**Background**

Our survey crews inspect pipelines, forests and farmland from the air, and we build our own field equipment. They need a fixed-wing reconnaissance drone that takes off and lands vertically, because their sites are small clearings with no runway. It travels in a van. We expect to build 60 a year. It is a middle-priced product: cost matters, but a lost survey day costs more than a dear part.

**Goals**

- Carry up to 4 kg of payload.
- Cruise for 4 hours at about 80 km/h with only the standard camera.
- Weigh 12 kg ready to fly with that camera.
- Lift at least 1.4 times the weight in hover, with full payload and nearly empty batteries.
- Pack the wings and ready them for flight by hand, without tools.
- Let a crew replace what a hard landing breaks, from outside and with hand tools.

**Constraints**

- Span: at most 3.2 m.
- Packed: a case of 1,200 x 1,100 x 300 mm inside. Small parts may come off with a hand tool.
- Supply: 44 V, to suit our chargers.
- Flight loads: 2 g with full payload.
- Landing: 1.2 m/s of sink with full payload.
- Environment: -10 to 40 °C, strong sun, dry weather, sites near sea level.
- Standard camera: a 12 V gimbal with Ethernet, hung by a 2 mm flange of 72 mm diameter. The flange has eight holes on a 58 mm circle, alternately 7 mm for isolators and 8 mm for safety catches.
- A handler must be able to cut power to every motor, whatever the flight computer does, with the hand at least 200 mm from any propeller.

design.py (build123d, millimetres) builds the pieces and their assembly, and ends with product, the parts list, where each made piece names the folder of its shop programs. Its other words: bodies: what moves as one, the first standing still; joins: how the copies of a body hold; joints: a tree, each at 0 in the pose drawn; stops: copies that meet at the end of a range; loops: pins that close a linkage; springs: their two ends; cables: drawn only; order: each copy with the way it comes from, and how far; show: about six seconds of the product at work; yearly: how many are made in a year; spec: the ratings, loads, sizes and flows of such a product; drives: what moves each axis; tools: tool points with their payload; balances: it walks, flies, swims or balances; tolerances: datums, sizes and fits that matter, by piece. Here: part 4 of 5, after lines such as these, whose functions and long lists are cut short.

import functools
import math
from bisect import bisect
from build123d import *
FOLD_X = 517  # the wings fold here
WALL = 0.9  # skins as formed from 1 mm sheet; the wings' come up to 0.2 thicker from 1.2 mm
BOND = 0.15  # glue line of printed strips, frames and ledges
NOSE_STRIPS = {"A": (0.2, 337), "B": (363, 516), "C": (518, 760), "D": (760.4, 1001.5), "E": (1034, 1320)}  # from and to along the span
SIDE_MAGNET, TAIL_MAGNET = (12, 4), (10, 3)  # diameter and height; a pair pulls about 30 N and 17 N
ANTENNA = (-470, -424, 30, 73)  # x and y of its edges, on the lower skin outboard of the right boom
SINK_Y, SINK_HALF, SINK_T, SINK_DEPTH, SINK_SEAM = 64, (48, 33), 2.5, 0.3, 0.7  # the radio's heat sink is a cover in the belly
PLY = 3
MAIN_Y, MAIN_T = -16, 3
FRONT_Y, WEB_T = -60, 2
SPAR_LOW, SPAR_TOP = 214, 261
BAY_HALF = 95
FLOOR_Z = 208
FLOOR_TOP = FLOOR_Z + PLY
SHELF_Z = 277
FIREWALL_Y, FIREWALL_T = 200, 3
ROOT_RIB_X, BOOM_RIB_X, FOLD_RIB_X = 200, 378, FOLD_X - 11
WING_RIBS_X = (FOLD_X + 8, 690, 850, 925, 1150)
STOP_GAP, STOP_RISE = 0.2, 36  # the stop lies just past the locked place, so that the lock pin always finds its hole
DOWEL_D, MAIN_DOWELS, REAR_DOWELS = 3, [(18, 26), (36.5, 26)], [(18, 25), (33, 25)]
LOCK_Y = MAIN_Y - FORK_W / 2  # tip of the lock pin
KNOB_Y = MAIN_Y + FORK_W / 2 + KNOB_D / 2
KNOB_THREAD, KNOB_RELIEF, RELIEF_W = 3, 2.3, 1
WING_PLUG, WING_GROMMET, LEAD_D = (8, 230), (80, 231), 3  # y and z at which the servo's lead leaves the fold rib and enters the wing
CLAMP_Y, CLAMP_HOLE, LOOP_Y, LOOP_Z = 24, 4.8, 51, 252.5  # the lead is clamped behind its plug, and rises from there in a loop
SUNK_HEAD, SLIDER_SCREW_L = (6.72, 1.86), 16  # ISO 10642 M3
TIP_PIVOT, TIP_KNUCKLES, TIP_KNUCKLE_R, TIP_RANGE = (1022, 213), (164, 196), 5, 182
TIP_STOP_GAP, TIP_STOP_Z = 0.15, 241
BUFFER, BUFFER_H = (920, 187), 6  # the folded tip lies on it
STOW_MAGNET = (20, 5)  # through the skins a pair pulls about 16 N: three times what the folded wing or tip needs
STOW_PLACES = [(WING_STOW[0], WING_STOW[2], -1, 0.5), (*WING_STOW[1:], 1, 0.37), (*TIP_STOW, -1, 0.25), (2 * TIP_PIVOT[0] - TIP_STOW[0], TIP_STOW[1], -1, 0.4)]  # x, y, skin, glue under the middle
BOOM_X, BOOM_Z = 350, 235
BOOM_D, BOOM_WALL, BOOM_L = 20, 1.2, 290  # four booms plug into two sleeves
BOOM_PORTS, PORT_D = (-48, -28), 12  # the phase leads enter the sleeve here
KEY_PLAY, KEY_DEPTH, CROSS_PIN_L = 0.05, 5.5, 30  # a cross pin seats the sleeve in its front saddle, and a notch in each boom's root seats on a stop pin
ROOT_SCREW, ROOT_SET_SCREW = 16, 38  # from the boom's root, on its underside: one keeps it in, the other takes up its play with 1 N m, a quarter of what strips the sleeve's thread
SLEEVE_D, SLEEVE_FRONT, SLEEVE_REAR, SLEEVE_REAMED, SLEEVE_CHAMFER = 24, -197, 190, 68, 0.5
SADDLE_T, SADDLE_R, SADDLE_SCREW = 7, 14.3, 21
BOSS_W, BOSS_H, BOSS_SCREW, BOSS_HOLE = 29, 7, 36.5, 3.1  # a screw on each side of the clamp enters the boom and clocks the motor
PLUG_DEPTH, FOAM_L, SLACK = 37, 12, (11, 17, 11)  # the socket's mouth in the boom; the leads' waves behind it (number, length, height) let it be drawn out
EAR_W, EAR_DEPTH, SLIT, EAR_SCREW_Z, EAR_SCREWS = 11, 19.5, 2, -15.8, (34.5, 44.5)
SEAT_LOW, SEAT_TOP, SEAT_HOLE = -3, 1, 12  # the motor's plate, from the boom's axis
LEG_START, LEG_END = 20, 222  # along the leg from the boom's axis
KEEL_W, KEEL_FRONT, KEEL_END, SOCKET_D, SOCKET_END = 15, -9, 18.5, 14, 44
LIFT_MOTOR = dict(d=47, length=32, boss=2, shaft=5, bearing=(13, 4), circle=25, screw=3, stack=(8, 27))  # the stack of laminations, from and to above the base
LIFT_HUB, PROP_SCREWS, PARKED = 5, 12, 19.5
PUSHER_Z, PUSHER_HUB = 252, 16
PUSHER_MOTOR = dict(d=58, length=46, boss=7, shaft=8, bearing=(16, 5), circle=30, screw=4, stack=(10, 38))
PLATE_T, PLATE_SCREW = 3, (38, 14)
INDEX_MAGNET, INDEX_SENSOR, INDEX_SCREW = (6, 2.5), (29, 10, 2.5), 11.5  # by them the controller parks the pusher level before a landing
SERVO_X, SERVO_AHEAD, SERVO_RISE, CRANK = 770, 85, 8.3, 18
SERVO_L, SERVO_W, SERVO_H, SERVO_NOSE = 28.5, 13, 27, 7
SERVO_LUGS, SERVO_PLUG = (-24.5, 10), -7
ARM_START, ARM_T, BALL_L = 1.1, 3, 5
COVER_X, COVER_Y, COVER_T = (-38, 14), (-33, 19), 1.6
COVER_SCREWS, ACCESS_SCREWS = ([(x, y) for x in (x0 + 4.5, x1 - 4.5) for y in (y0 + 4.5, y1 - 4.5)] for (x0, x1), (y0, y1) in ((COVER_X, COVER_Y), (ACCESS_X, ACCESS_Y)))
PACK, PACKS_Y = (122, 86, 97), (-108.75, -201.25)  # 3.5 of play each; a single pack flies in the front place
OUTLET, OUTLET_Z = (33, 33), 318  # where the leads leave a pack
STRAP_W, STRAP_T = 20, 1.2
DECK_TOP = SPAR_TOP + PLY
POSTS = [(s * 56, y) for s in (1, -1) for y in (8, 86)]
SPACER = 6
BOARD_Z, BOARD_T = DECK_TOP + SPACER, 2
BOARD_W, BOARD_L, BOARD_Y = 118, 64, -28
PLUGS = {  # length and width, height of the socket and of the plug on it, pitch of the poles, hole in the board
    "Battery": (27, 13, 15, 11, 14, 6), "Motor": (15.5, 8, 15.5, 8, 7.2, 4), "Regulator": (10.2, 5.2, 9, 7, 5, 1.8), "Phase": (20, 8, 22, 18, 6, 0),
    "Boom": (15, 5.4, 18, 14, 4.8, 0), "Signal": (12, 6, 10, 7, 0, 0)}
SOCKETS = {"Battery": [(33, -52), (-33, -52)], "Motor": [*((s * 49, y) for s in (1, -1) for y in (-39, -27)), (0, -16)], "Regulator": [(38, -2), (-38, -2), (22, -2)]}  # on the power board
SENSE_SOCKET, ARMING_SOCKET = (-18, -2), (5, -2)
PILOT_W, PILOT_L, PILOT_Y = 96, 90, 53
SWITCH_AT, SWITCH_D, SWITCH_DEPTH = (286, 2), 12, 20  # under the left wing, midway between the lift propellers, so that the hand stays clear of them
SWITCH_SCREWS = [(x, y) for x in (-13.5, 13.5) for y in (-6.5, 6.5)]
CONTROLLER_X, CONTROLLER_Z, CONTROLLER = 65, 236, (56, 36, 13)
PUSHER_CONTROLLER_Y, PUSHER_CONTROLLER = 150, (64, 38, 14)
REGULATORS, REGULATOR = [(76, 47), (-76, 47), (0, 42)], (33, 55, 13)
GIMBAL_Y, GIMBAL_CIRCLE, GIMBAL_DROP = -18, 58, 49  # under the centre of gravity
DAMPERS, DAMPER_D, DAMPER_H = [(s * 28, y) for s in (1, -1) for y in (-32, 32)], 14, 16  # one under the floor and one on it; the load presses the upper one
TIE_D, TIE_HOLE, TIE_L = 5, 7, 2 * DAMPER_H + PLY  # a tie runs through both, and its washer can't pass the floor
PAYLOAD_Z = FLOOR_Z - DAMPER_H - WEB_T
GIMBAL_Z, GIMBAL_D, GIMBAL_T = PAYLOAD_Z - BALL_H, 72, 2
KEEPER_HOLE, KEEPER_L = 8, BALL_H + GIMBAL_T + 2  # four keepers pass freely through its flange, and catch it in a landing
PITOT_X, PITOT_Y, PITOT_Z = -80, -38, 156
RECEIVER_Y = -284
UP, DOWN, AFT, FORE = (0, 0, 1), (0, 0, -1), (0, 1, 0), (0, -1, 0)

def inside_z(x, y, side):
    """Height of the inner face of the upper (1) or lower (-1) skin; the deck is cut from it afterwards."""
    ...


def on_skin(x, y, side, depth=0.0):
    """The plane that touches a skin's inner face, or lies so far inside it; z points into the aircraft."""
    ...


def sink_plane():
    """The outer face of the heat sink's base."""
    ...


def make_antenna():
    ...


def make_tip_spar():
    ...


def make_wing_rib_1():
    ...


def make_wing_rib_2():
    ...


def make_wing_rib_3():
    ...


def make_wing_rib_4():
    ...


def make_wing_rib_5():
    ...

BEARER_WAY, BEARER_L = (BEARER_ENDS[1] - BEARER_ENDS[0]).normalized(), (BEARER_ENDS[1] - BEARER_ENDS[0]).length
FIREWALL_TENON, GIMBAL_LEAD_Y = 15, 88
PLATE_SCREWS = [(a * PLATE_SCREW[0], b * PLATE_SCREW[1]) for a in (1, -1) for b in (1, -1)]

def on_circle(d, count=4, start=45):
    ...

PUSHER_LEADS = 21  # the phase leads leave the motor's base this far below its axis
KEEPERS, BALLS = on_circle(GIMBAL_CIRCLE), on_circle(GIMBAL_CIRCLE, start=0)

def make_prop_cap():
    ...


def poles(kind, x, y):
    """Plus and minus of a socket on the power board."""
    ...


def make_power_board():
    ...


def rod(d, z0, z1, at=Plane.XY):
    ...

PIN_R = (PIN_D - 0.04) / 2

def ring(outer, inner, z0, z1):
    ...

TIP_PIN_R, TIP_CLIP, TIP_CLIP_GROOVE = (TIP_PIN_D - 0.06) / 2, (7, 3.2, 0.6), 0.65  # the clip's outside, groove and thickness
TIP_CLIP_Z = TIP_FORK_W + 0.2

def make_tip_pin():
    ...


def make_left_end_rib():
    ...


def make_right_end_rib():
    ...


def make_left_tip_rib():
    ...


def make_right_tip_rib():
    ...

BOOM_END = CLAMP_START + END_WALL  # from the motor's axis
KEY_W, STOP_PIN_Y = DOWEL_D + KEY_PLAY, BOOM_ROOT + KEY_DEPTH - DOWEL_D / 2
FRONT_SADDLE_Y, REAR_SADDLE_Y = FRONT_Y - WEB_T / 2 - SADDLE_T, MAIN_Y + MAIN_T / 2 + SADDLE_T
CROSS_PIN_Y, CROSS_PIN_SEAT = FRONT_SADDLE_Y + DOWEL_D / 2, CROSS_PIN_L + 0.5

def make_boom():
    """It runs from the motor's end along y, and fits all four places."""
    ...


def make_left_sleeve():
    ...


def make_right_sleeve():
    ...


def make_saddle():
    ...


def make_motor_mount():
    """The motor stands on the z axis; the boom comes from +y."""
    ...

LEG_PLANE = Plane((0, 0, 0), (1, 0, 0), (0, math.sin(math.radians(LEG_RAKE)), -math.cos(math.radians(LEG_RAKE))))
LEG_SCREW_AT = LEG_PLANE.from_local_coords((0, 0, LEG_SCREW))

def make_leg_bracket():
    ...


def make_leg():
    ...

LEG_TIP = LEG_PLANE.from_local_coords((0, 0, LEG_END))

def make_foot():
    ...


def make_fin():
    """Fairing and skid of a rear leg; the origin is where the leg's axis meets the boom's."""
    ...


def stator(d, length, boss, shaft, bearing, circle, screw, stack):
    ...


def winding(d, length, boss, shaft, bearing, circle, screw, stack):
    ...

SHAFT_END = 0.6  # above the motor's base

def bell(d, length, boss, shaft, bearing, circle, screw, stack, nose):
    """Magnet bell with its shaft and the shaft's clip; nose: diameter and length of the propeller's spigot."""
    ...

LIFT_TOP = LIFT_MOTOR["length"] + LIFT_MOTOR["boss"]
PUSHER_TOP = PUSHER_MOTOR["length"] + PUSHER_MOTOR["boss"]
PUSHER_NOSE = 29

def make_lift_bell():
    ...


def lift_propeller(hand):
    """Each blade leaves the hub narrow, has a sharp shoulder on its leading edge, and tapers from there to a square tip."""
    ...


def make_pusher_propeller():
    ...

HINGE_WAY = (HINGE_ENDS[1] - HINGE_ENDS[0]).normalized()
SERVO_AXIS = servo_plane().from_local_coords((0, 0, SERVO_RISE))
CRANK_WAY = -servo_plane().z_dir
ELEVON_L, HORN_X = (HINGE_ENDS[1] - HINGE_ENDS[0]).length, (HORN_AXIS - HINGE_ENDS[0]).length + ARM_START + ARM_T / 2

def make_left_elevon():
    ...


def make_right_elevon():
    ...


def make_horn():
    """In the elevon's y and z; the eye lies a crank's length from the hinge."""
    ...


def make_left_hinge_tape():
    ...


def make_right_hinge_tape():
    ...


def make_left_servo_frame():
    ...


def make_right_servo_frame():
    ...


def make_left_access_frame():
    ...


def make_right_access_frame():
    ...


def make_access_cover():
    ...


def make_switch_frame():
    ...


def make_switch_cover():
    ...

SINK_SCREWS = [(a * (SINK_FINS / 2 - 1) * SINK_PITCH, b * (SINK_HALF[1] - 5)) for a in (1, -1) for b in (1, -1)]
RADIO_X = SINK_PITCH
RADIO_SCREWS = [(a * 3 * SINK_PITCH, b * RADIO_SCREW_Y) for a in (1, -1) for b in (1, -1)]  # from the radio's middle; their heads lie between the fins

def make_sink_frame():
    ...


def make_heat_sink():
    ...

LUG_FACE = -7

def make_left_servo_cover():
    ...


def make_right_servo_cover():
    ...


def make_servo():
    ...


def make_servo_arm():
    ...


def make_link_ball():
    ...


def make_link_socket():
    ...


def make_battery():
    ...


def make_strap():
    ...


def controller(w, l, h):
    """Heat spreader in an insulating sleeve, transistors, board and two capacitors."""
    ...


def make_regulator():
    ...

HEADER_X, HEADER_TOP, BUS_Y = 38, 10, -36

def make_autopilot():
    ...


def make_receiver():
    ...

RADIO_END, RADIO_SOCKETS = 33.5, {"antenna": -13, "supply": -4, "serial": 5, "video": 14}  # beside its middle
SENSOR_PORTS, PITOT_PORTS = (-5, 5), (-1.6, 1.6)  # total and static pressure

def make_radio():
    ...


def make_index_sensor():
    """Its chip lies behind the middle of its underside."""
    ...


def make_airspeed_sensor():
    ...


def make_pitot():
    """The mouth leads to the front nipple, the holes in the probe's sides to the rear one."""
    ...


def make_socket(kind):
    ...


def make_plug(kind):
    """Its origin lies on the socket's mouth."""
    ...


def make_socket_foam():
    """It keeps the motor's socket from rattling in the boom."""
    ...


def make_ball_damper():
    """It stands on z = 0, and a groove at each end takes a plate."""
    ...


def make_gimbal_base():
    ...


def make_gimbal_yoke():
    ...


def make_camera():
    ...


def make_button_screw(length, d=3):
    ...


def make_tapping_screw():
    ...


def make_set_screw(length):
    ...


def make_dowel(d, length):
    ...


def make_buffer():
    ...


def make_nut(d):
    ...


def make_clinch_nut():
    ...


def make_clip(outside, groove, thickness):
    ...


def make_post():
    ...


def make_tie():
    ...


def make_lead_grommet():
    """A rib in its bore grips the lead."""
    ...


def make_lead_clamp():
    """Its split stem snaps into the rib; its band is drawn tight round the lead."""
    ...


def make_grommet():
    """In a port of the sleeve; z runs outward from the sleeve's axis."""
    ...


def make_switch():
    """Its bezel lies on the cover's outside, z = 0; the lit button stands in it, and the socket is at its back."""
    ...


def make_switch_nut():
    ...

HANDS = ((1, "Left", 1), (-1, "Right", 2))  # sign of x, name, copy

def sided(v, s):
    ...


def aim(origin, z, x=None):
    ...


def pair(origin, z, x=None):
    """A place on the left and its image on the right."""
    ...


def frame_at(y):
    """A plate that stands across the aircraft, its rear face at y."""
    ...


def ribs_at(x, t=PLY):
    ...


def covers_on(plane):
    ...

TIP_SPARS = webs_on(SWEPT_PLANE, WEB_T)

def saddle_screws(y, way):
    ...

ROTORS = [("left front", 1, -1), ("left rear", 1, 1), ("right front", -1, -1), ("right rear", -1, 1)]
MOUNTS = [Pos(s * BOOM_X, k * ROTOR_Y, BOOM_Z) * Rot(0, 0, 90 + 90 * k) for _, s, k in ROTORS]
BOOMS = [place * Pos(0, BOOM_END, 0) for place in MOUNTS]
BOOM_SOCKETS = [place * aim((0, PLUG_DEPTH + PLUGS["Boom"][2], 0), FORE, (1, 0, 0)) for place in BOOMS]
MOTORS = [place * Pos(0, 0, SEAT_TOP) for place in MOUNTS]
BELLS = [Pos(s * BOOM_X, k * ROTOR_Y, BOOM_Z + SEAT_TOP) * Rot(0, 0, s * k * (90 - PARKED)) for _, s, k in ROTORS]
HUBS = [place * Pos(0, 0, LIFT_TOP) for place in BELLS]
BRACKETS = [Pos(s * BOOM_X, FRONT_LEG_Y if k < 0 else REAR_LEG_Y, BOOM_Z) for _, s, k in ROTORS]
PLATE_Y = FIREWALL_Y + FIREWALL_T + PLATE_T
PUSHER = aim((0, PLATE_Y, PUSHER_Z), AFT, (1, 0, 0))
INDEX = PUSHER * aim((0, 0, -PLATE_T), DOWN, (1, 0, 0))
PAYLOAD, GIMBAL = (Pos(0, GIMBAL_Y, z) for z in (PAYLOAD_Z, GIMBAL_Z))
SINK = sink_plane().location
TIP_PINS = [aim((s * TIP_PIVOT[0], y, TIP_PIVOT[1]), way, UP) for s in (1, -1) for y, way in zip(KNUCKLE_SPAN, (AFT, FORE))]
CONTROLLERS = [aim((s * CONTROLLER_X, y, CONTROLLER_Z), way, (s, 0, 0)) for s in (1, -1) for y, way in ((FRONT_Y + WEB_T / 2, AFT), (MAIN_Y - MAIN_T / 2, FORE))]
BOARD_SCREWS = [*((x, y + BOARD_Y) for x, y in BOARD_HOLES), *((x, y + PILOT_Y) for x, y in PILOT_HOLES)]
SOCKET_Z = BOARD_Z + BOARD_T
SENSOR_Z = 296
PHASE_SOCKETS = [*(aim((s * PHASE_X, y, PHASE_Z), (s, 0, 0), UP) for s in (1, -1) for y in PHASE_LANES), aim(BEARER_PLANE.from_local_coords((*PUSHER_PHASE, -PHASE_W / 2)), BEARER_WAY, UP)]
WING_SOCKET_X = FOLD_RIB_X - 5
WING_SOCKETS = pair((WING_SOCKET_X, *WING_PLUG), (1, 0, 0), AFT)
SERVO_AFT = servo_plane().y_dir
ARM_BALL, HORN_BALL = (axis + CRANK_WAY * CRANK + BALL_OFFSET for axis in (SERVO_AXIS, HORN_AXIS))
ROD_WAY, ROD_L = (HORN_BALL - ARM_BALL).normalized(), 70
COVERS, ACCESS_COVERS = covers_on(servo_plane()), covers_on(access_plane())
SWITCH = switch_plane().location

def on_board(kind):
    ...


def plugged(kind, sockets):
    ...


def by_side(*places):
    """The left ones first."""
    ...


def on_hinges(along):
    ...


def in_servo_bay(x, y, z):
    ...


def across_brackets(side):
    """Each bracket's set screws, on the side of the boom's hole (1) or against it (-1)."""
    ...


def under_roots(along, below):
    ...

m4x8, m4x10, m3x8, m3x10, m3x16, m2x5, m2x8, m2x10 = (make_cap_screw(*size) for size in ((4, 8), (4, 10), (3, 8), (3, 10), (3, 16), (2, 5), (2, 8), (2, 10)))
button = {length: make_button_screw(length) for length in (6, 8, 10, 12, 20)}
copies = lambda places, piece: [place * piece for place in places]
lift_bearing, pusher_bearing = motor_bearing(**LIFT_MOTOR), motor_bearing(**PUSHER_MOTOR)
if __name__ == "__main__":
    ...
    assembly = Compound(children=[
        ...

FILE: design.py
        *copies(ribs_at(WING_RIBS_X[0]), make_wing_rib_1()),  # Wing rib A
        *copies(ribs_at(WING_RIBS_X[1]), make_wing_rib_2()),  # Wing rib B
        *copies(ribs_at(WING_RIBS_X[2]), make_wing_rib_3()),  # Wing rib C
        *copies(ribs_at(WING_RIBS_X[3]), make_wing_rib_4()),  # Wing rib D
        *copies(ribs_at(WING_RIBS_X[4]), make_wing_rib_5()),  # Wing rib E
        make_left_end_rib(),  # Left end rib-1
        make_right_end_rib(),  # Right end rib-1
        make_left_tip_rib(),  # Left tip rib-1
        make_right_tip_rib(),  # Right tip rib-1
        *copies(TIP_SPARS, make_tip_spar()),  # Tip spar
        *copies(TIP_PINS, make_tip_pin()),  # Tip pin
        *copies([p * Pos(0, 0, TIP_CLIP_Z + 0.025) for p in TIP_PINS], make_clip(*TIP_CLIP)),  # Tip clip
        *copies(covers_on(on_skin(*BUFFER, -1, -WALL - 0.1)), make_buffer()),  # Tip buffer
        *copies([place for spot in STOW_PLACES for place in covers_on(on_skin(*spot))], rod(STOW_MAGNET[0], 0, STOW_MAGNET[1])),  # Stow magnet
        *copies(WING_SOCKETS, make_socket("Signal")),  # Wing socket
        *copies(plugged("Signal", WING_SOCKETS), make_plug("Signal")),  # Wing plug
        *copies(pair((WING_RIBS_X[0], *WING_GROMMET), (1, 0, 0)), make_lead_grommet()),  # Lead grommet
        *copies(pair((FOLD_RIB_X + PLY, CLAMP_Y, WING_PLUG[1]), (1, 0, 0), AFT), make_lead_clamp()),  # Lead clamp
        *copies(pair(in_servo_bay(-SERVO_H, SERVO_PLUG, SERVO_RISE), -HINGE_WAY, SERVO_AFT), make_plug("Signal")),  # Servo plug
        ACCESS_COVERS[0] * make_left_access_frame(),  # Left access frame-1
        ACCESS_COVERS[1] * make_right_access_frame(),  # Right access frame-1
        *copies(ACCESS_COVERS, make_access_cover()),  # Access cover
        *copies([p * aim((x, y, 0), DOWN) for p in ACCESS_COVERS for x, y in ACCESS_SCREWS], make_tapping_screw()),  # Access screw
        SWITCH * make_switch_frame(),  # Switch frame-1
        SWITCH * make_switch_cover(),  # Switch cover-1
        *copies([SWITCH * aim((x, y, 0), DOWN) for x, y in SWITCH_SCREWS], make_tapping_screw()),  # Switch screw
        make_antenna(),  # Antenna-1
        on_hinges(ELEVON_L / 2)[0] * make_left_elevon(),  # Left elevon-1
        on_hinges(ELEVON_L / 2)[1] * make_right_elevon(),  # Right elevon-1
        *copies(on_hinges(HORN_X), make_horn()),  # Horn
        make_left_hinge_tape(),  # Left hinge tape-1
        make_right_hinge_tape(),  # Right hinge tape-1
        COVERS[0] * make_left_servo_frame(),  # Left servo frame-1
        COVERS[1] * make_right_servo_frame(),  # Right servo frame-1
        COVERS[0] * make_left_servo_cover(),  # Left servo cover-1
        COVERS[1] * make_right_servo_cover(),  # Right servo cover-1
        *copies(pair(SERVO_AXIS, HINGE_WAY, SERVO_AFT), make_servo()),  # Servo
        *copies(pair(SERVO_AXIS, HINGE_WAY, CRANK_WAY), make_servo_arm()),  # Servo arm
        *copies(by_side(*(pair(in_servo_bay(LUG_FACE + 2, y, SERVO_RISE), HINGE_WAY) for y in SERVO_LUGS)), make_tapping_screw()),  # Servo screw
        *copies(by_side(*(pair(in_servo_bay(x, y, 0), CRANK_WAY) for x, y in COVER_SCREWS)), make_tapping_screw()),  # Cover screw
        *copies(by_side(pair(ARM_BALL, HINGE_WAY), pair(HORN_BALL, HINGE_WAY)), make_link_ball()),  # Link ball
        *copies(by_side(pair(ARM_BALL, HINGE_WAY, ROD_WAY), pair(HORN_BALL, HINGE_WAY, -ROD_WAY)), make_link_socket()),  # Link socket
        *copies(pair((ARM_BALL + HORN_BALL) / 2 + ROD_WAY * (ROD_L / 2), ROD_WAY), rod(2, -ROD_L, 0)),  # Pushrod
        *copies(pair(ARM_BALL + HINGE_WAY * (BALL_L / 2), HINGE_WAY), m2x8),  # Arm screw
        *copies(pair(HORN_BALL + HINGE_WAY * (BALL_L / 2), HINGE_WAY), m2x10),  # Horn screw
        *copies(pair(HORN_BALL - HINGE_WAY * (BALL_L / 2 + ARM_T), -HINGE_WAY), make_nut(2)),  # Horn nut
        Pos(BOOM_X, 0, BOOM_Z) * make_left_sleeve(),  # Left sleeve-1
        Pos(-BOOM_X, 0, BOOM_Z) * make_right_sleeve(),  # Right sleeve-1
        *copies(by_side(*(pair((BOOM_X - SLEEVE_D / 2, k * STOP_PIN_Y, BOOM_Z), (1, 0, 0)) for k in (-1, 1))), make_dowel(DOWEL_D, SLEEVE_D)),  # Stop pin
        *copies(pair((BOOM_X - CROSS_PIN_L / 2, CROSS_PIN_Y, BOOM_Z), (1, 0, 0)), make_dowel(DOWEL_D, CROSS_PIN_L)),  # Cross pin
        *copies([aim((s * BOOM_X, y, BOOM_Z), (-s, 0, 0)) for s in (1, -1) for y in BOOM_PORTS], make_grommet()),  # Grommet
        *copies([frame_at(y) * Pos(s * BOOM_X, BOOM_Z, 0) for s in (1, -1) for y in (FRONT_SADDLE_Y + SADDLE_T, REAR_SADDLE_Y)], make_saddle()),  # Saddle
        *copies(saddle_screws(FRONT_Y + WEB_T / 2, AFT), m4x8),  # Front saddle screw
        *copies(saddle_screws(MAIN_Y - MAIN_T / 2, FORE), m4x10),  # Rear saddle screw
        *copies(BOOMS, make_boom()),  # Boom
        *copies(under_roots(ROOT_SCREW, SLEEVE_D / 2), make_button_screw(6, 4)),  # Root screw
        *copies(under_roots(ROOT_SET_SCREW, BOOM_D / 2 + 4), make_set_screw(4)),  # Root set screw
        *copies(BOOM_SOCKETS, make_socket("Boom")),  # Boom socket
        *copies(plugged("Boom", BOOM_SOCKETS), make_plug("Boom")),  # Boom plug
        *copies(BOOM_SOCKETS, make_socket_foam()),  # Socket foam
        *copies(MOUNTS, make_motor_mount()),  # Motor mount
        *copies([p * aim((k * BOSS_W / 2, BOSS_SCREW, 0), (k, 0, 0)) for p in MOUNTS for k in (1, -1)], button[6]),  # Mount screw
        *copies([p * aim((EAR_W / 2, y, EAR_SCREW_Z), (1, 0, 0)) for p in MOUNTS for y in EAR_SCREWS], m3x10),  # Clamp screw
        *copies(BRACKETS, make_leg_bracket()),  # Leg bracket
        *copies(across_brackets(-1), make_set_screw(4)),  # Bracket screw
        *copies(across_brackets(1), make_set_screw(6)),  # Dog screw
        *copies([p * aim(LEG_SCREW_AT + Vector(SOCKET_D / 2, 0, 0), (1, 0, 0)) for p in BRACKETS], button[12]),  # Leg screw
        *copies([p * LEG_PLANE.offset(LEG_START).location for p in BRACKETS], make_leg()),  # Leg

        *copies([p * Pos(LEG_TIP) for p in BRACKETS[::2]], make_foot()),  # Foot
        *copies(BRACKETS[1::2], make_fin()),  # Fin
        *copies(MOTORS, stator(**LIFT_MOTOR)),  # Lift stator
        *copies(MOTORS, winding(**LIFT_MOTOR)),  # Lift winding
        *copies([p * Pos(0, 0, z) for p in MOTORS for z in (2, LIFT_MOTOR["length"] - 5 - LIFT_MOTOR["bearing"][1])], lift_bearing),  # Lift bearing
        *copies(BELLS, make_lift_bell()),  # Lift bell
        *copies([p * aim((x, y, SEAT_LOW), DOWN) for p in MOUNTS for x, y in on_circle(LIFT_MOTOR["circle"])], m3x8),  # Motor screw
        *copies([HUBS[0], HUBS[3]], lift_propeller(-1)),  # Clockwise propeller
        *copies([HUBS[1], HUBS[2]], lift_propeller(1)),  # Anticlockwise propeller
        *copies([p * Pos(0, 0, LIFT_HUB) for p in HUBS], make_prop_cap()),  # Propeller cap
        *copies([p * Pos(s * PROP_SCREWS / 2, 0, LIFT_HUB + WEB_T) for p in HUBS for s in (1, -1)], button[12]),  # Propeller screw
        PUSHER * stator(**PUSHER_MOTOR),  # Pusher stator-1
        PUSHER * winding(**PUSHER_MOTOR),  # Pusher winding-1
        *copies([PUSHER * Pos(0, 0, z) for z in (2, PUSHER_MOTOR["length"] - 5 - PUSHER_MOTOR["bearing"][1])], pusher_bearing),  # Pusher bearing
        PUSHER * bell(**PUSHER_MOTOR, nose=(PUSHER_MOTOR["shaft"], PUSHER_NOSE)),  # Pusher bell-1
        PUSHER * Pos(0, 0, PUSHER_TOP + PUSHER_HUB) * Rot(180, 0, 0) * make_pusher_propeller(),  # Pusher propeller-1
        PUSHER * Pos(0, 0, PUSHER_TOP + PUSHER_HUB) * ring(16, 8.4, 0, 1.6),  # Pusher washer-1
        PUSHER * Pos(0, 0, PUSHER_TOP + PUSHER_HUB + 1.6) * make_nut(8),  # Pusher nut-1
        *copies([PUSHER * aim((x, y, -PLATE_T), DOWN) for x, y in on_circle(PUSHER_MOTOR["circle"])], m4x8),  # Pusher screw
        *copies([aim((x, PLATE_Y, PUSHER_Z + z), AFT) for x, z in PLATE_SCREWS], m3x8),  # Plate screw
        PUSHER * Pos(0, 0, SHAFT_END - INDEX_MAGNET[1]) * rod(INDEX_MAGNET[0], 0, INDEX_MAGNET[1]),  # Index magnet-1
        INDEX * make_index_sensor(),  # Index sensor-1
        *copies([INDEX * Pos(s * INDEX_SCREW, 0, INDEX_SENSOR[2]) for s in (1, -1)], m2x5),  # Index screw
        *copies([aim((x, FIREWALL_Y, PUSHER_Z + z), FORE) for x, z in PLATE_SCREWS] + [PAYLOAD * Pos(x, y, WEB_T) for x, y in KEEPERS], make_clinch_nut()),  # Clinch nut
        *copies([PAYLOAD * Pos(x, y, WEB_T + z) for z in (0, DAMPER_H + PLY) for x, y in DAMPERS], ring(DAMPER_D, TIE_D, 0, DAMPER_H)),  # Damper
        *copies([PAYLOAD * Pos(x, y, WEB_T) for x, y in DAMPERS], make_tie()),  # Damper tie
        *copies([PAYLOAD * Pos(x, y, WEB_T + TIE_L) for x, y in DAMPERS], ring(DAMPER_D, 3.2, 0, 1)),  # Damper washer
        *copies([PAYLOAD * aim((x, y, 0), DOWN) for x, y in DAMPERS], button[8]),  # Lower damper screw
        *copies([PAYLOAD * Pos(x, y, WEB_T + TIE_L + 1) for x, y in DAMPERS], button[8]),  # Upper damper screw
        GIMBAL * make_gimbal_base(),  # Gimbal base-1
        GIMBAL * make_gimbal_yoke(),  # Gimbal yoke-1
        GIMBAL * Pos(0, 0, -GIMBAL_DROP) * make_camera(),  # Camera-1
        *copies([GIMBAL * Pos(x, y, 0) for x, y in BALLS], make_ball_damper()),  # Ball damper
        *copies([PAYLOAD * Pos(x, y, -KEEPER_L) for x, y in KEEPERS], ring(TIE_D, 3.2, 0, KEEPER_L)),  # Keeper
        *copies([PAYLOAD * Pos(x, y, -KEEPER_L - 1) for x, y in KEEPERS], ring(KEEPER_HOLE + 4, 3.2, 0, 1)),  # Keeper washer
        *copies([PAYLOAD * aim((x, y, -KEEPER_L - 1), DOWN) for x, y in KEEPERS], button[20]),  # Keeper screw
        *copies([Pos(x, y, FLOOR_TOP) for x, y in POSTS], make_post()),  # Post
        *copies([aim((x, y, z), way) for z, way in ((FLOOR_Z, DOWN), (DECK_TOP, UP)) for x, y in POSTS], button[10]),  # Post screw
        Pos(0, BOARD_Y, BOARD_Z) * make_power_board(),  # Power board-1
        Pos(0, PILOT_Y, BOARD_Z) * make_autopilot(),  # Autopilot-1
        *copies([Pos(x, y, DECK_TOP) for x, y in BOARD_SCREWS], ring(6, 3.2, 0, SPACER)),  # Spacer
        *copies([Pos(x, y, SOCKET_Z) for x, y in BOARD_SCREWS], m3x16),  # Board screw
        *copies([aim((x, y, SPAR_TOP), DOWN, (1, 0, 0)) for x, y in BOARD_SCREWS], make_nut(3)),  # Board nut
        *copies(on_board("Battery"), make_socket("Battery")),  # Battery socket
        *copies(plugged("Battery", on_board("Battery")), make_plug("Battery")),  # Battery plug
        *copies(on_board("Motor"), make_socket("Motor")),  # Motor socket
        *copies(plugged("Motor", on_board("Motor")), make_plug("Motor")),  # Motor plug
        *copies(on_board("Regulator"), make_socket("Regulator")),  # Regulator socket
        *copies(plugged("Regulator", on_board("Regulator")), make_plug("Regulator")),  # Regulator plug
        *copies(PHASE_SOCKETS, make_socket("Phase")),  # Phase socket
        *copies(plugged("Phase", PHASE_SOCKETS), make_plug("Phase")),  # Phase plug
        SWITCH * make_switch(),  # Arming switch-1
        SWITCH * Pos(0, 0, COVER_T) * make_switch_nut(),  # Switch nut-1
        SWITCH * Pos(0, 0, SWITCH_DEPTH) * make_plug("Signal"),  # Switch plug-1
        *copies([Pos(0, y, FLOOR_TOP) for y in PACKS_Y], make_battery()),  # Battery
        *copies([frame_at(y + STRAP_W / 2) for y in PACKS_Y], make_strap()),  # Strap
        *copies(CONTROLLERS, controller(*CONTROLLER)),  # Lift controller
        aim((0, PUSHER_CONTROLLER_Y, FLOOR_TOP), UP, AFT) * controller(*PUSHER_CONTROLLER),  # Pusher controller-1
        Pos(*REGULATORS[0], FLOOR_TOP) * make_regulator(),  # Avionics regulator-1
        Pos(*REGULATORS[1], FLOOR_TOP) * make_regulator(),  # Servo regulator-1
        Pos(*REGULATORS[2], FLOOR_TOP) * make_regulator(),  # Payload regulator-1
        Pos(0, RECEIVER_Y, SHELF_Z + PLY) * make_receiver(),  # Satellite receiver-1
        SINK * make_sink_frame(),  # Sink frame-1
        SINK * make_heat_sink(),  # Heat sink-1
        *copies([SINK * aim((x, y, 0), DOWN) for x, y in SINK_SCREWS], make_tapping_screw()),  # Sink screw
        SINK * Pos(RADIO_X, 0, SINK_T) * Rot(0, 0, 180) * make_radio(),  # Radio-1
        *copies([SINK * aim((RADIO_X + x, y, 0), DOWN) for x, y in RADIO_SCREWS], button[6]),  # Radio screw
        aim((BAY_HALF, PITOT_Y, SENSOR_Z), (-1, 0, 0), FORE) * make_airspeed_sensor(),  # Airspeed sensor-1
        Pos(PITOT_X, PITOT_Y, PITOT_Z) * make_pitot(),  # Pitot tube-1
    ])


# ================================================================ wiring
def cable(d, colour, *corners):
    """A lead from corner to corner, each rounded to 3.3 diameters."""
    corners = [Vector(c) for c in corners]
    ways = [(b - a).normalized() for a, b in zip(corners, corners[1:])]
    stops = [(corners[0], ways[0])]
    for corner, a, b in zip(corners[1:], ways, ways[1:]):
        setback = max(3.3 * d * math.tan(math.radians(a.get_angle(b)) / 2), d)
        stops += [(corner - a * setback, a), (corner + b * setback, b)]
    stops.append((corners[-1], ways[-1]))
    body = lambda p: "frame" if abs(p.X) < FOLD_X else "left wing" if p.X > 0 else "right wing"
    return {"d": d, "finish": colour + " rubber", "through": [[body(p), [round(v, 2) for v in p], [round(v, 3) for v in way]] for p, way in stops]}


TERMINAL = 6.8  # the controllers' solder pads, above their base
LANES = (FRONT_Y + WEB_T / 2 + TERMINAL, MAIN_Y - MAIN_T / 2 - TERMINAL)
COLOURS = ("red", "black")


def plug_top(kind):
    return SOCKET_Z + sum(PLUGS[kind][2:4])


def phase_ends(n, k):
    """Where the k-th lead enters the n-th phase socket, and where it leaves the plug."""
    _, _, socket, plug, pitch, _ = PLUGS["Phase"]
    return [(PHASE_SOCKETS[n] * Pos(k * pitch, 0, along)).position for along in (0, socket + plug)]


def in_boom(n, k):
    """The k-th lead's waves from the n-th boom's root to its socket, and its tail from the plug to the motor."""
    (_, _, socket, plug, pitch, _), (waves, step, height), rise = PLUGS["Boom"], SLACK, SEAT_TOP + 2.5
    back, top, beside = PLUG_DEPTH + socket, PLUG_DEPTH - plug, -ROTORS[n][2] * k
    crests = [(2.7, back + 16 + step * j, height if j % 2 else -height) for j in reversed(range(waves))]
    slack = [(2.7, crests[0][1] + 13, rise), *crests, (pitch, back + 5, 0), (pitch, back, 0)]
    tail = [(pitch, top, 0), (pitch, top - 4, 0), (2.7, 7, rise), (2.7, LIFT_MOTOR["d"] / 2 - BOOM_END, rise)]
    return [[(BOOMS[n] * Pos(beside * x, y, z)).position for x, y, z in run] for run in (slack, tail)]


def lift_leads():
    """The feeds arch over the deck's edge, so that the deck lifts out once they are unplugged. The phase leads are laid before the skins close,
    and pass above the sleeve's pins; a boom is drawn off over their socket."""
    leads, top, motor_z = [], plug_top("Motor"), BOOM_Z + SEAT_TOP + 2.5
    for n, (_, s, way) in enumerate(ROTORS):
        lane, port = LANES[n % 2], BOOM_PORTS[n % 2]
        inner, outer = (s * (CONTROLLER_X + k * CONTROLLER[0] / 2) for k in (-1, 1))
        for colour, (x, y), k in zip(COLOURS, poles("Motor", *SOCKETS["Motor"][n]), (s, -s)):
            edge, turn, arch, under, pad = s * (74.4 + 1.7 * k), s * (23 - 1.7 * k), top + 11.6 + 1.6 * k, 257.8 - 1.6 * k, CONTROLLER_Z - 1.6 * k
            leads.append(cable(3, colour, (x, y, top), (x, y, arch), (edge, y, arch), (edge, y + 1.6 * k, under), (turn, y + 1.6 * k, under), (turn, lane, pad - 2), (inner, lane, pad - 2)))
        for k in (-1, 0, 1):
            (socket, plug), (slack, tail), z, x = phase_ends(n, k), in_boom(n, k), BOOM_Z + 2.7 * k, s * BOOM_X + 2.7 * k
            leads.append(cable(2.5, "black", (outer, lane, z), (s * 115, lane, z), (s * 180, port, z), (s * 215, port, z), socket - Vector(s * 14, 0, 0), socket))
            leads.append(cable(2.5, "black", plug, plug + Vector(s * 4, 0, 0), (s * 326, port, z), (s * BOOM_X, port, z), (x, port + way * 14, motor_z), *slack))
            leads.append(cable(2.5, "black", *tail))
    return leads


def pusher_leads():
    front, rear, pad = PUSHER_CONTROLLER_Y - PUSHER_CONTROLLER[0] / 2 + 1.5, PUSHER_CONTROLLER_Y + PUSHER_CONTROLLER[0] / 2 - 4, FLOOR_TOP + 9
    top, slot_z = plug_top("Motor"), PUSHER_Z - PUSHER_LEADS
    leads = [cable(3.6, colour, (x, y, top), (x, y, top + 13.5), (x, front, top + 7), (x, front, pad)) for colour, (x, y) in zip(COLOURS, poles("Motor", *SOCKETS["Motor"][4]))]
    for k in (-1, 0, 1):
        (socket, plug), x = phase_ends(4, k), -3.5 * k
        leads.append(cable(2.8, "black", (x, rear, pad), (x, rear, socket.Z), (40, 113, socket.Z), socket - BEARER_WAY * 15, socket))
        leads.append(cable(2.8, "black", plug, plug + BEARER_WAY * 14, (x, 187 - 2 * k, slot_z + 3), (x, FIREWALL_Y, slot_z), (x, PLATE_Y, slot_z)))
    return leads


def battery_leads():
    leads = []
    for pack, socket in zip(PACKS_Y, SOCKETS["Battery"]):
        for colour, (x, y) in zip(COLOURS, poles("Battery", *socket)):
            start = Vector(OUTLET[0] + x - socket[0], pack + OUTLET[1], OUTLET_Z)
            across_bay = [start + Vector(0, 22, 0), (x, y - 36, OUTLET_Z)] * (socket[0] != OUTLET[0])
            leads.append(cable(6, colour, start, *across_bay, (x, y, OUTLET_Z), (x, y, plug_top("Battery"))))
    return leads


def to_radio(name, beside=0):
    """From under the floor's vent to a socket of the radio, with a bow that lets the heat sink come out."""
    y, end = beside - RADIO_SOCKETS[name], RADIO_X - (39 if name == "antenna" else RADIO_END)
    bow, socket = (sink_plane().from_local_coords((x, y, SINK_T + 7)) for x in (-62, end))
    return [(bow.X, bow.Y, PAYLOAD_Z + 10), bow, socket]


def through_vent(y, z):
    return [(-36, y, z), (-36, y, PAYLOAD_Z + 10)]


def regulator_leads():
    leads, z, half, top = [], FLOOR_TOP + 6, REGULATOR[1] / 2, plug_top("Regulator")
    for (x, y), socket in zip(REGULATORS, SOCKETS["Regulator"]):
        s = math.copysign(1, socket[0])
        for colour, pole, k in zip(COLOURS, poles("Regulator", *socket), (s, -s)):
            lane, arch, edge = x + 2 * s * k, top + 7 + 1.1 * k + 5 * (not x), s * (69 + 2 * k + 7 * (not x))
            down = [(edge, pole[1], z), (lane, 8, z)] if x else [(edge, pole[1] - 6, 247 - 1.1 * k), (lane, pole[1] - 6, 247 - 1.1 * k), (lane, pole[1] - 6, z)]
            leads.append(cable(1.8, colour, (*pole, top), (*pole, arch), (edge, pole[1], arch), *down, (lane, y - half, z)))
            if x:
                far = y + half + 8 + 1.2 * k
                leads.append(cable(1.8, colour, (lane, y + half, z), (lane, far, z), (lane, far, 292 + k), (s * (HEADER_X - 2 * k), PILOT_Y + 26, 292 + k), (s * (HEADER_X - 2 * k), PILOT_Y + 26, BOARD_Z + 7)))
            else:
                under = PAYLOAD_Z + 11
                leads.append(cable(1.8, colour, (lane, y + half, z), (lane, GIMBAL_LEAD_Y - 3, z), (lane, GIMBAL_LEAD_Y - 3, under), (lane, GIMBAL_Y + 14, under), (lane, GIMBAL_Y + 6, GIMBAL_Z)))
                leads.append(cable(1.8, colour, (k - 10, y + half, z), (k - 10, 78, z), (k - 10, 78, 232 + k), *through_vent(68 + k, 232 + k), *to_radio("supply", k)))
    return leads


def over_boom(s, y):
    """From the body's side through the ribs' windows."""
    return [(s * 112, y, 246), (s * 185, y, 238), (s * 215, y, 238), (s * 325, y, 251.5), (s * 360, y, 251.5), (s * 390, y, 240)]


def servo_leads(s):
    """One sheathed lead to the socket in the fold rib, and one from there to the servo. Between the clamp and the grommet, which both grip it,
    a loop gives 20 mm more than the folded wing takes. Another before the servo lets the cover come out."""
    (y, z), (entry, level), (length, _, socket, plug, _, _) = WING_PLUG, WING_GROMMET, PLUGS["Signal"]
    x, header = WING_SOCKET_X + socket + plug / 2, (s * HEADER_X, 46)
    inner = [(*header, BOARD_Z + HEADER_TOP), (*header, 293), (s * 70, 46, 293), (s * 70, 46, 246), (s * 76, y, 246), *over_boom(s, y), (s * 470, y, z), (s * WING_SOCKET_X, y, z)]
    fold = [(x, y + length / 2, z), (x, LOOP_Y, z), (x - 1.5, LOOP_Y, LOOP_Z), (x - 1.5, entry, LOOP_Z), (x - 1.5, entry, level), (545, entry, level)]
    bay = [in_servo_bay(-SERVO_H - plug / 2 - out, SERVO_PLUG + length / 2 + aft, SERVO_RISE + up) for out, aft, up in ((45, -25, 5), (45, 10.5, 5), (0, 10.5, 3), (0, 0, 0))]
    outer = [*fold, (565, 72, 237), (606, 72, 238), (612, 150, 238), (700, 150, 237), *bay]
    return [cable(LEAD_D, "grey", *inner), cable(LEAD_D, "grey", *(sided(p, s) for p in outer))]


def signal_leads():
    header, bus, leads = BOARD_Z + HEADER_TOP, (PILOT_Y + BUS_Y, BOARD_Z + 7), []
    for s in (1, -1):
        x = s * HEADER_X
        for y, lane, face in ((34, 63, MAIN_Y - MAIN_T / 2 - 3.8), (39, 66, FRONT_Y + WEB_T / 2 + 3.8)):
            leads.append(cable(1.6, "white", (x, y, header), (x, y, 289), (s * lane, y, 289), (s * lane, face, 272), (s * lane, face, CONTROLLER_Z + CONTROLLER[1] / 2)))
        leads += servo_leads(s)
    plug = lambda x, z: [(x, bus[0], bus[1]), (x, bus[0], z)]
    antenna, rear, index = (sum(ANTENNA[:2]) / 2, sum(ANTENNA[2:]) / 2), PUSHER_CONTROLLER_Y + 4, (INDEX * Pos(0, 0, INDEX_SENSOR[2] + 4)).position
    nipples = [(BAY_HALF - 9, PITOT_Y + y) for y in SENSOR_PORTS]
    switch = [(SWITCH * Pos(-x, 0, SWITCH_DEPTH + PLUGS["Signal"][3] / 2)).position for x in (PLUGS["Signal"][0] / 2, 16)]
    return leads + [
        cable(1.6, "white", (-HEADER_X, 62, header), (-HEADER_X, 62, 287), (-54, 62, 287), (-54, 124, 280), (-16, rear, 250), (-16, rear, FLOOR_TOP + 4.6)),  # pusher controller
        cable(2, "grey", *plug(SENSE_SOCKET[0], 288), (*SENSE_SOCKET, 288), (*SENSE_SOCKET, SOCKET_Z + 4.5)),  # battery volts and amperes
        cable(2.4, "grey", *plug(30, 298), (91, bus[0], 298), (91, -8, 271), (91, -200, 271), (86, -235, 271), (86, -260, 271), (50, RECEIVER_Y, 286), (30, RECEIVER_Y, 286)),  # satellite receiver
        cable(1.6, "grey", *plug(15, 303), (15, 5, 303), (87, 5, 303), (87, -12, SENSOR_Z), (87, PITOT_Y + 13.75, SENSOR_Z)),  # airspeed sensor
        cable(1.6, "grey", index, index - Vector(0, 12, 0), (-16, rear + 12, 245), (-16, rear + 12, FLOOR_TOP + 4.6)),  # index sensor
        cable(2, "grey", *plug(-30, 297), (-84, bus[0], 297), (-84, 28, 234), *through_vent(59, 234), *to_radio("serial")),  # telemetry and control
        cable(1.8, "black", *to_radio("antenna")[::-1], *through_vent(73.5, 240)[::-1], (-88, 60, 240), (-88, 20, 246), *over_boom(-1, 20), (*antenna, 234), (*antenna, inside_z(*antenna, -1) + BOND + 1)),  # antenna
        cable(3, "blue", (-10, GIMBAL_Y - 8, GIMBAL_Z), (-10, GIMBAL_Y - 8, PAYLOAD_Z + 10), (-10, 30, PAYLOAD_Z + 10), (-62, 30, PAYLOAD_Z + 10), *to_radio("video")[1:]),  # Ethernet: video
        cable(1.8, "grey", *plug(-12, 301), (-12, 126, 301), (-10, 132, 252), (-8, GIMBAL_LEAD_Y + 4, 228), (6, GIMBAL_LEAD_Y + 2, PAYLOAD_Z + 8), (6, GIMBAL_Y + 4, PAYLOAD_Z + 8), (6, GIMBAL_Y - 4, GIMBAL_Z)),  # gimbal control
        cable(2.4, "grey", *switch, (252, 2, 230), (240, 34, 230), (215, 20, 238), (185, 20, 238), (125, 20, 250), (79, 20, 250), (79, 11, 293), (14, 11, 293),
              (*ARMING_SOCKET, 293), (*ARMING_SOCKET, SOCKET_Z + 4.5)),  # arming switch and its lamp; the wave lets the cover come out
        *(cable(3, "white", (PITOT_X, PITOT_Y + y, FLOOR_TOP + 5), (PITOT_X, PITOT_Y + y, 227), (nipple[0], PITOT_Y + y, 227), (*nipple, 265), (*nipple, SENSOR_Z - 14)) for y, nipple in zip(PITOT_PORTS, nipples)),  # total and static hose
    ]


# ================================================================ product
GREY, CARBON, BRIGHT = "#585a5c paint", "#1c1d1f paint", "aluminium"


def made(names, material, finish, **more):
    return {name: {"folder": name.lower().replace(" ", "_"), "material": material, "finish": finish, **more} for name in names}


def bought(name, grams, material, finish, **more):
    return {"bought": name, "grams": grams, "material": material, "finish": finish, **more}


def standard(name, *pieces):
    return {piece: {"bought": name} for piece in pieces}


def thread(d, start, end, male=False):
    return {"male": male, "d": d, "pitch": {2: 0.4, 3: 0.5, 4: 0.7, 8: 1.25, SWITCH_D: 0.75}[d], "from": list(start), "to": list(end)}


def of(piece, *numbers):
    return [f"{piece}-{n}" for n in numbers]


def some(piece, group, size):
    """The copies of the group-th set of that size."""
    return of(piece, *range((group - 1) * size + 1, group * size + 1))


def glued(copy, *others):
    return [[copy, other, "glue"] for other in others]


def put(copies, way=None, travel=40, **more):
    return {"put": [copies] if isinstance(copies, str) else copies, **({"from": list(way), "travel": travel} if way else {}), **more}


def group(name, *steps):
    return {"group": name, "steps": list(steps)}


LIFT_NAME = "brushless outrunner motor, 330 rpm/V, 44 V 60 A 2600 W"
PUSHER_NAME = "brushless outrunner motor, 190 rpm/V, 44 V 45 A 2150 W, left-hand M8 shaft"
SERVO_NAME = "digital metal-gear servo 28.5 x 13 x 31.1 with a three-pole socket, 6 V, 0.76 N m"
GIMBAL_NAME = "two-axis brushless motor gimbal with visible and thermal camera, H.265 encoder and Ethernet, 12 V 6 W"
LINK_NAME = "ball link M2, 4.8 ball"
WING_RIBS = [f"Wing rib {letter}" for letter in "ABCDE"]
STRIPS = {Hand: [f"{Hand} nose strip {letter}" for letter in NOSE_STRIPS] for _, Hand, _ in HANDS}
PROPELLERS = ["Clockwise propeller-1", "Anticlockwise propeller-1", "Anticlockwise propeller-2", "Clockwise propeller-2"]

pieces = {
    **made(["Upper skin", "Lower skin", "Hatch", "Left upper skin", "Left lower skin", "Right upper skin", "Right lower skin"], "PC", GREY),
    **made(["Left upper tip", "Left lower tip", "Right upper tip", "Right lower tip"], "PC", GREY),
    **made(["Main spar", "Front spar", "Stub spar", "Drag spar", "Left wing spar", "Right wing spar", "Tip spar", "Kink rib"], "aluminium 7075-T6", BRIGHT),
    **made(["Main spar cap", "Front spar cap", "Wing spar cap"], "aluminium 7075-T6", BRIGHT),
    **made(["Firewall", "Motor plate", "Payload plate", "Propeller cap"], "aluminium 5052-H32", BRIGHT),
    **made(["Root rib", "Boom rib", "Fold rib", "Rear spar", *WING_RIBS, "Longeron", "Front bulkhead", "Middle bulkhead", "Rear bulkhead", "Battery tray", "Equipment floor", "Nose shelf", "Avionics deck"], "plywood", "plywood"),
    **made(["Root stringer", "Front stringer", "Rear stringer", "Front stringer cap", "Rear stringer cap", "Engine bearer", "Bay divider"], "plywood", "plywood"),
    **made(["Main fork", "Rear fork", "Main tongue", "Rear tongue", "Leg bracket"], "aluminium 7075-T6", BRIGHT),
    **made(["Saddle", "Motor mount"], "aluminium 6061-T6", BRIGHT),
    **made(["Left sleeve", "Right sleeve"], "aluminium 7075-T6", GREY),
    **made(["Boom"], "aluminium 7075-T6", "#3a3b3d paint"),  # in a touchdown at 1.6 m/s the booms reach two thirds of their yield, and the legs five sixths
    **made(["Leg"], "aluminium 7075-T6", CARBON),
    **made(["Pivot pin", "Tip pin"], "stainless steel 303", "stainless steel"),
    **made(["Lock pin"], "stainless steel 303", "stainless steel", threads=[thread(3, (0, -PIN_R, KNOB_Y - LOCK_Y), (0, PIN_R, KNOB_Y - LOCK_Y))]),
    **made(["Lock knob"], "stainless steel 303", "stainless steel", threads=[thread(KNOB_THREAD, (0, 0, -2.5), (0, 0, PIN_R - RELIEF_W), True)]),
    **made(["Lock spring"], "stainless steel 304", "stainless steel"),
    **made(["Heat sink"], "aluminium 6063-T6", "black anodised aluminium"),  # 4 K/W on the ground
    **made(["Hatch tongue", "Hatch bow", "Hatch pad", "Front ledge", "Rear ledge", "Lock guide", "Slide guide", "Left servo frame", "Right servo frame", "Sink frame"], "PA12", "black plastic"),
    **made([*STRIPS["Left"], *STRIPS["Right"], "Switch frame", "Left access frame", "Right access frame", "Left end rib", "Right end rib", "Left tip rib", "Right tip rib"], "PA12", "black plastic"),
    **made(["Horn", "Left servo cover", "Right servo cover", "Access cover", "Switch cover", "Lock slider", "Foot"], "PA12", GREY),
    **made(["Fin"], "PA12", CARBON),
    **made(["Left elevon", "Right elevon"], "cedar", GREY),
    **made(["Power board"], "FR4", "black plastic"),
    "Lift stator": bought(LIFT_NAME, 102, "aluminium", "#9a9c9f paint", threads=[thread(3, (x, y, 0), (x, y, 5)) for x, y in on_circle(LIFT_MOTOR["circle"])]),
    "Lift winding": bought(LIFT_NAME, 58, "copper", "copper"),
    "Lift bearing": bought(LIFT_NAME, 2.5, "steel", "steel"),
    "Lift bell": bought(LIFT_NAME, 87, "aluminium", BRIGHT, threads=[thread(3, (s * PROP_SCREWS / 2, 0, LIFT_TOP), (s * PROP_SCREWS / 2, 0, LIFT_TOP - 6)) for s in (1, -1)]),
    "Pusher stator": bought(PUSHER_NAME, 118, "aluminium", "#2a2b2d paint", threads=[thread(4, (x, y, 0), (x, y, 5)) for x, y in on_circle(PUSHER_MOTOR["circle"])]),
    "Pusher winding": bought(PUSHER_NAME, 72, "copper", "copper"),
    "Pusher bearing": bought(PUSHER_NAME, 4, "steel", "steel"),
    "Pusher bell": bought(PUSHER_NAME, 126, "aluminium", "#2a2b2d paint", threads=[thread(8, (0, 0, PUSHER_TOP + PUSHER_NOSE), (0, 0, PUSHER_TOP + 12), True)]),
    "Clockwise propeller": bought("carbon propeller 14 x 8 inch for up to 13000 rpm, clockwise", 26, "carbon fibre", "#77797b plastic"),
    "Anticlockwise propeller": bought("carbon propeller 14 x 8 inch for up to 13000 rpm, anticlockwise", 26, "carbon fibre", "#77797b plastic"),
    "Pusher propeller": bought("pusher propeller 18 x 12 inch, filled nylon", 62, "PA6-GF30", "#e4e4e2 plastic"),
    "Pusher nut": bought("nylon-insert nut M8, left-hand thread", 5, "steel", "zinc steel", threads=[thread(8, (0, 0, 9.2), (0, 0, 0))]),
    "Lift controller": bought("opto-isolated brushless speed controller, 44 V, 50 A, 75 A peak, with a settable current limit, in an insulating sleeve", 66, "FR4", "black plastic"),
    "Pusher controller": bought("opto-isolated brushless speed controller with brake and propeller parking, 44 V, 60 A, in an insulating sleeve", 85, "FR4", "black plastic"),
    "Index sensor": bought("potted magnetic angle sensor for the controller's propeller parking, 5 V, IP67", 2, "FR4", "black plastic"),
    "Servo": bought(SERVO_NAME, 23, "aluminium", "#8c1c1c paint"),
    "Servo arm": bought(SERVO_NAME, 3, "aluminium", BRIGHT, threads=[thread(2, (CRANK, 0, ARM_START + ARM_T), (CRANK, 0, ARM_START))]),
    "Link ball": bought(LINK_NAME, 0.4, "brass", "brass"),
    "Link socket": bought(LINK_NAME, 0.4, "PA6", "black plastic", threads=[thread(2, (15, 0, 0), (6, 0, 0))]),
    "Left hinge tape": bought("aramid hinge tape 16 wide, cut for the left elevon", 2, "fabric", GREY, flexible=True),
    "Right hinge tape": bought("aramid hinge tape 16 wide, cut for the right elevon", 2, "fabric", GREY, flexible=True),
    "Pivot bush": bought("plain bush 6 x 8 r7 x 8, bronze", 1.5, "phosphor bronze", "bronze"),
    "Gasket": bought("soft semi-closed-cell EPDM foam tape 4 x 1.5, 2.5 kPa at 25%", 2, "foam", "black rubber"),
    "Battery": bought("semi-solid lithium battery 12S 44 V 12 Ah, 8 C, 15 C peak, with protection, balancer, thermistor and handle", 2000, "plastic", "#2b4c7e plastic"),
    "Strap": bought("hook-and-loop battery strap 20 x 500", 8, "fabric", "black fabric", flexible=True),
    "Battery socket": bought("keyed battery socket with 8 mm shrouded contacts, upright, 150 A, 300 A peak", 14, "PA6", "black plastic"),
    "Battery plug": bought("keyed anti-spark battery plug with 8 mm contacts, 150 A, 300 A peak", 16, "PA6", "black plastic"),
    "Motor socket": bought("keyed socket XT60, upright, 60 A", 3.3, "PA6", "yellow plastic"),
    "Motor plug": bought("keyed plug XT60, 60 A", 3.5, "PA6", "yellow plastic"),
    "Regulator socket": bought("keyed socket XT30, upright, 15 A", 0.9, "PA6", "yellow plastic"),
    "Regulator plug": bought("keyed plug XT30, 15 A", 0.9, "PA6", "yellow plastic"),
    "Phase socket": bought("keyed three-pole socket, 60 A", 5, "PA6", "yellow plastic"),
    "Phase plug": bought("keyed three-pole plug, 60 A", 5, "PA6", "yellow plastic"),
    "Boom socket": bought("keyed three-pole latching cable socket with 3.5 mm contacts, 60 A", 4, "PA6", "yellow plastic"),
    "Boom plug": bought("keyed three-pole latching cable plug with 3.5 mm contacts, 60 A", 4, "PA6", "yellow plastic"),
    "Socket foam": bought("self-adhesive EPDM foam tape 12 wide, wound round the socket", 0.2, "foam", "black rubber"),
    "Wing socket": bought("keyed three-pole panel socket, 3 A", 0.8, "PA6", "black plastic"),
    **dict.fromkeys(("Wing plug", "Servo plug"), bought("keyed three-pole latching angled plug, 3 A", 0.8, "PA6", "black plastic")),
    "Switch plug": bought("keyed four-pole latching angled plug, 1 A", 0.8, "PA6", "black plastic"),
    "Autopilot": bought("autopilot with three inertial sensors on its carrier board, 5.3 V 3 W", 110, "FR4", "black plastic"),
    "Avionics regulator": bought("step-down regulator module 44 V to 5.3 V, 10 A", 57, "aluminium", "#2a2b2d paint"),
    "Servo regulator": bought("step-down regulator module 44 V to 6 V, 10 A", 57, "aluminium", "#2a2b2d paint"),

    "Payload regulator": bought("step-down regulator module 44 V to 12 V, 5 A", 57, "aluminium", "#2a2b2d paint"),
    "Satellite receiver": bought("RTK satellite receiver with compass, 5 V 1 W", 54, "ABS", "black plastic"),
    "Radio": bought("IP radio for video, telemetry and control, 20 Mbit/s, with Ethernet, serial and SMA sockets, 12 V 8 W, cooled through its base by a thermal pad", 108, "aluminium", BRIGHT,
                    threads=[thread(3, (x, y, 0), (x, y, 5)) for x, y in RADIO_SCREWS]),
    "Antenna": bought("adhesive flexible patch antenna with coaxial lead", 4, "PET", "black plastic"),
    "Airspeed sensor": bought("differential airspeed sensor, 5 V", 11, "ABS", "black plastic"),
    "Pitot tube": bought("pitot-static tube on a mast", 8, "aluminium", BRIGHT),
    "Gimbal base": bought(GIMBAL_NAME, 70, "aluminium", "#2a2b2d paint"),
    "Gimbal yoke": bought(GIMBAL_NAME, 65, "aluminium", "#2a2b2d paint"),
    "Camera": bought(GIMBAL_NAME, 95, "aluminium", "#3a3b3d paint"),
    "Damper": bought("silicone damping bush 5 x 14 x 17, pressed to 16", 2.5, "silicone", "blue rubber"),
    "Damper tie": bought("aluminium round spacer M3 x 35, tapped both ends", 1.5, "aluminium", BRIGHT, threads=[thread(3, (0, 0, 0), (0, 0, 9)), thread(3, (0, 0, TIE_L), (0, 0, TIE_L - 9))]),
    "Damper washer": bought("penny washer 3.2 x 14 x 1", 1.1, "steel", "zinc steel"),
    "Ball damper": bought("hollow silicone gimbal damping ball 14 x 11 for 7 mm holes, 30 Shore A, 1 N/mm, for 50 to 100 g", 0.9, "silicone", "blue rubber"),
    "Keeper": bought("nylon spacer 3.2 x 5 x 15", 0.2, "PA6", "white plastic"),
    "Keeper washer": bought("penny washer 3.2 x 12 x 1", 0.8, "steel", "zinc steel"),
    "Post": bought("aluminium hexagon spacer M3 x 50, tapped both ends", 3, "aluminium", BRIGHT, threads=[thread(3, (0, 0, 0), (0, 0, 9)), thread(3, (0, 0, SPAR_TOP - FLOOR_TOP), (0, 0, SPAR_TOP - FLOOR_TOP - 9))]),
    "Arming switch": bought("latching push-button switch for a 12 mm panel hole, normally open, 24 V, with a red ring lamp and a four-pole socket, IP67", 9, "stainless steel", "stainless steel",
                            threads=[thread(SWITCH_D, (0, 0, 12), (0, 0, 0), True)]),
    "Switch nut": bought("panel nut M12 x 0.75", 1.2, "brass", "nickel", threads=[thread(SWITCH_D, (0, 0, 2.5), (0, 0, 0))]),
    "Grommet": bought("rubber push-in grommet for a 12 mm hole", 0.5, "rubber", "black rubber"),
    "Lead grommet": bought("split rubber strain-relief grommet for a 6 mm hole and a 3 mm lead", 0.2, "rubber", "black rubber"),
    "Lead clamp": bought("push-mount cable tie for a 4.8 mm hole in a 3 mm panel", 0.3, "PA6", "black plastic"),
    "Spacer": bought("nylon spacer 3.2 x 6 x 6", 0.2, "PA6", "white plastic"),
    **standard("MAGNET {}x{}".format(*SIDE_MAGNET), "Side magnet"),
    **standard("MAGNET {}x{}".format(*TAIL_MAGNET), "Tail magnet"),
    **standard("MAGNET {}x{}".format(*STOW_MAGNET), "Stow magnet"),
    **standard("MAGNET {}x{}".format(*INDEX_MAGNET), "Index magnet"),  # magnetised across
    **standard(f"FOOT 10x{BUFFER_H}", "Tip buffer"),
    **standard("ISO2338 3x8", "Lug dowel"),
    **standard(f"ISO2338 3x{SLEEVE_D}", "Stop pin"),
    **standard(f"ISO2338 3x{CROSS_PIN_L}", "Cross pin"),
    **standard("DIN6799 3.2", "Tip clip"),
    **standard("DIN6799 5", "Pivot clip"),
    **standard("ISO4762 M4x10", "Main fork screw", "Rear saddle screw"),
    **standard("ISO4762 M4x8", "Rear fork screw", "Main tongue screw", "Rear tongue screw", "Front saddle screw", "Pusher screw"),
    **standard("ISO4762 M3x8", "Motor screw", "Plate screw"),
    **standard("ISO4762 M3x10", "Clamp screw", "Kink screw"),
    **standard("ISO4762 M3x16", "Board screw"),
    **standard("ISO4762 M2x5", "Index screw"),
    **standard("ISO4762 M2x8", "Arm screw"),
    **standard("ISO4762 M2x10", "Horn screw"),
    **standard("ISO7380 M3x6", "Mount screw", "Radio screw"),
    **standard("ISO7380 M3x8", "Upper damper screw", "Lower damper screw"),
    **standard("ISO7380 M3x10", "Post screw"),
    **standard("ISO7380 M3x12", "Propeller screw", "Leg screw"),
    **standard("ISO7380 M3x20", "Keeper screw"),
    **standard("ISO7380 M4x6", "Root screw"),
    **standard(f"ISO10642 M3x{SLIDER_SCREW_L}", "Slider screw"),
    **standard("ISO4026 M4x4", "Bracket screw", "Root set screw"),
    **standard("ISO4026 M4x6", "Dog screw"),
    **standard("TAPPING 2.2x6.5", "Servo screw", "Cover screw", "Access screw", "Switch screw", "Sink screw"),
    **standard(f"ROD M2x{ROD_L}", "Pushrod"),
    **standard("ISO4032 M2", "Horn nut"),
    **standard("ISO10511 M3", "Board nut"),
    **standard("ISO7089 M8", "Pusher washer"),
    **standard("CLINCH M3", "Clinch nut"),
}

bodies = {"frame": ["Main spar-1"], "pusher": [f"{piece}-1" for piece in ("Pusher bell", "Pusher propeller", "Pusher washer", "Pusher nut", "Index magnet")], "gimbal yoke": ["Gimbal yoke-1"], "camera": ["Camera-1"]}
BALL_Z = GIMBAL_Z - GIMBAL_DROP
joints = [
    {"name": "pusher", "type": "hinge", "on": "frame", "moves": "pusher", "at": [0, PLATE_Y + 20, PUSHER_Z], "axis": list(FORE)},
    {"name": "camera pan", "type": "hinge", "on": "frame", "moves": "gimbal yoke", "at": [0, GIMBAL_Y, GIMBAL_Z - 10], "axis": list(UP), "range": [-170, 170]},
    {"name": "camera tilt", "type": "hinge", "on": "gimbal yoke", "moves": "camera", "at": [0, GIMBAL_Y, BALL_Z], "axis": [1, 0, 0], "range": [-20, 90]},
]
drives = [
    {"joint": "pusher", "by": ["Pusher stator-1", "Pusher bell-1"], "rated": 1.5, "peak": 2.3, "speed": 8400 * 6},
    {"joint": "camera pan", "by": ["Gimbal base-1", "Gimbal yoke-1"], "rated": 0.05, "peak": 0.1, "speed": 120},
    {"joint": "camera tilt", "by": ["Gimbal yoke-1", "Camera-1"], "rated": 0.05, "peak": 0.1, "speed": 120},
]
stops, loops, springs = [], [], []
OVERTRAVEL, TIP_OVERTRAVEL = (round(math.degrees(gap / rise), 1) for gap, rise in ((STOP_GAP, STOP_RISE), (TIP_STOP_GAP, TIP_STOP_Z - TIP_PIVOT[1])))
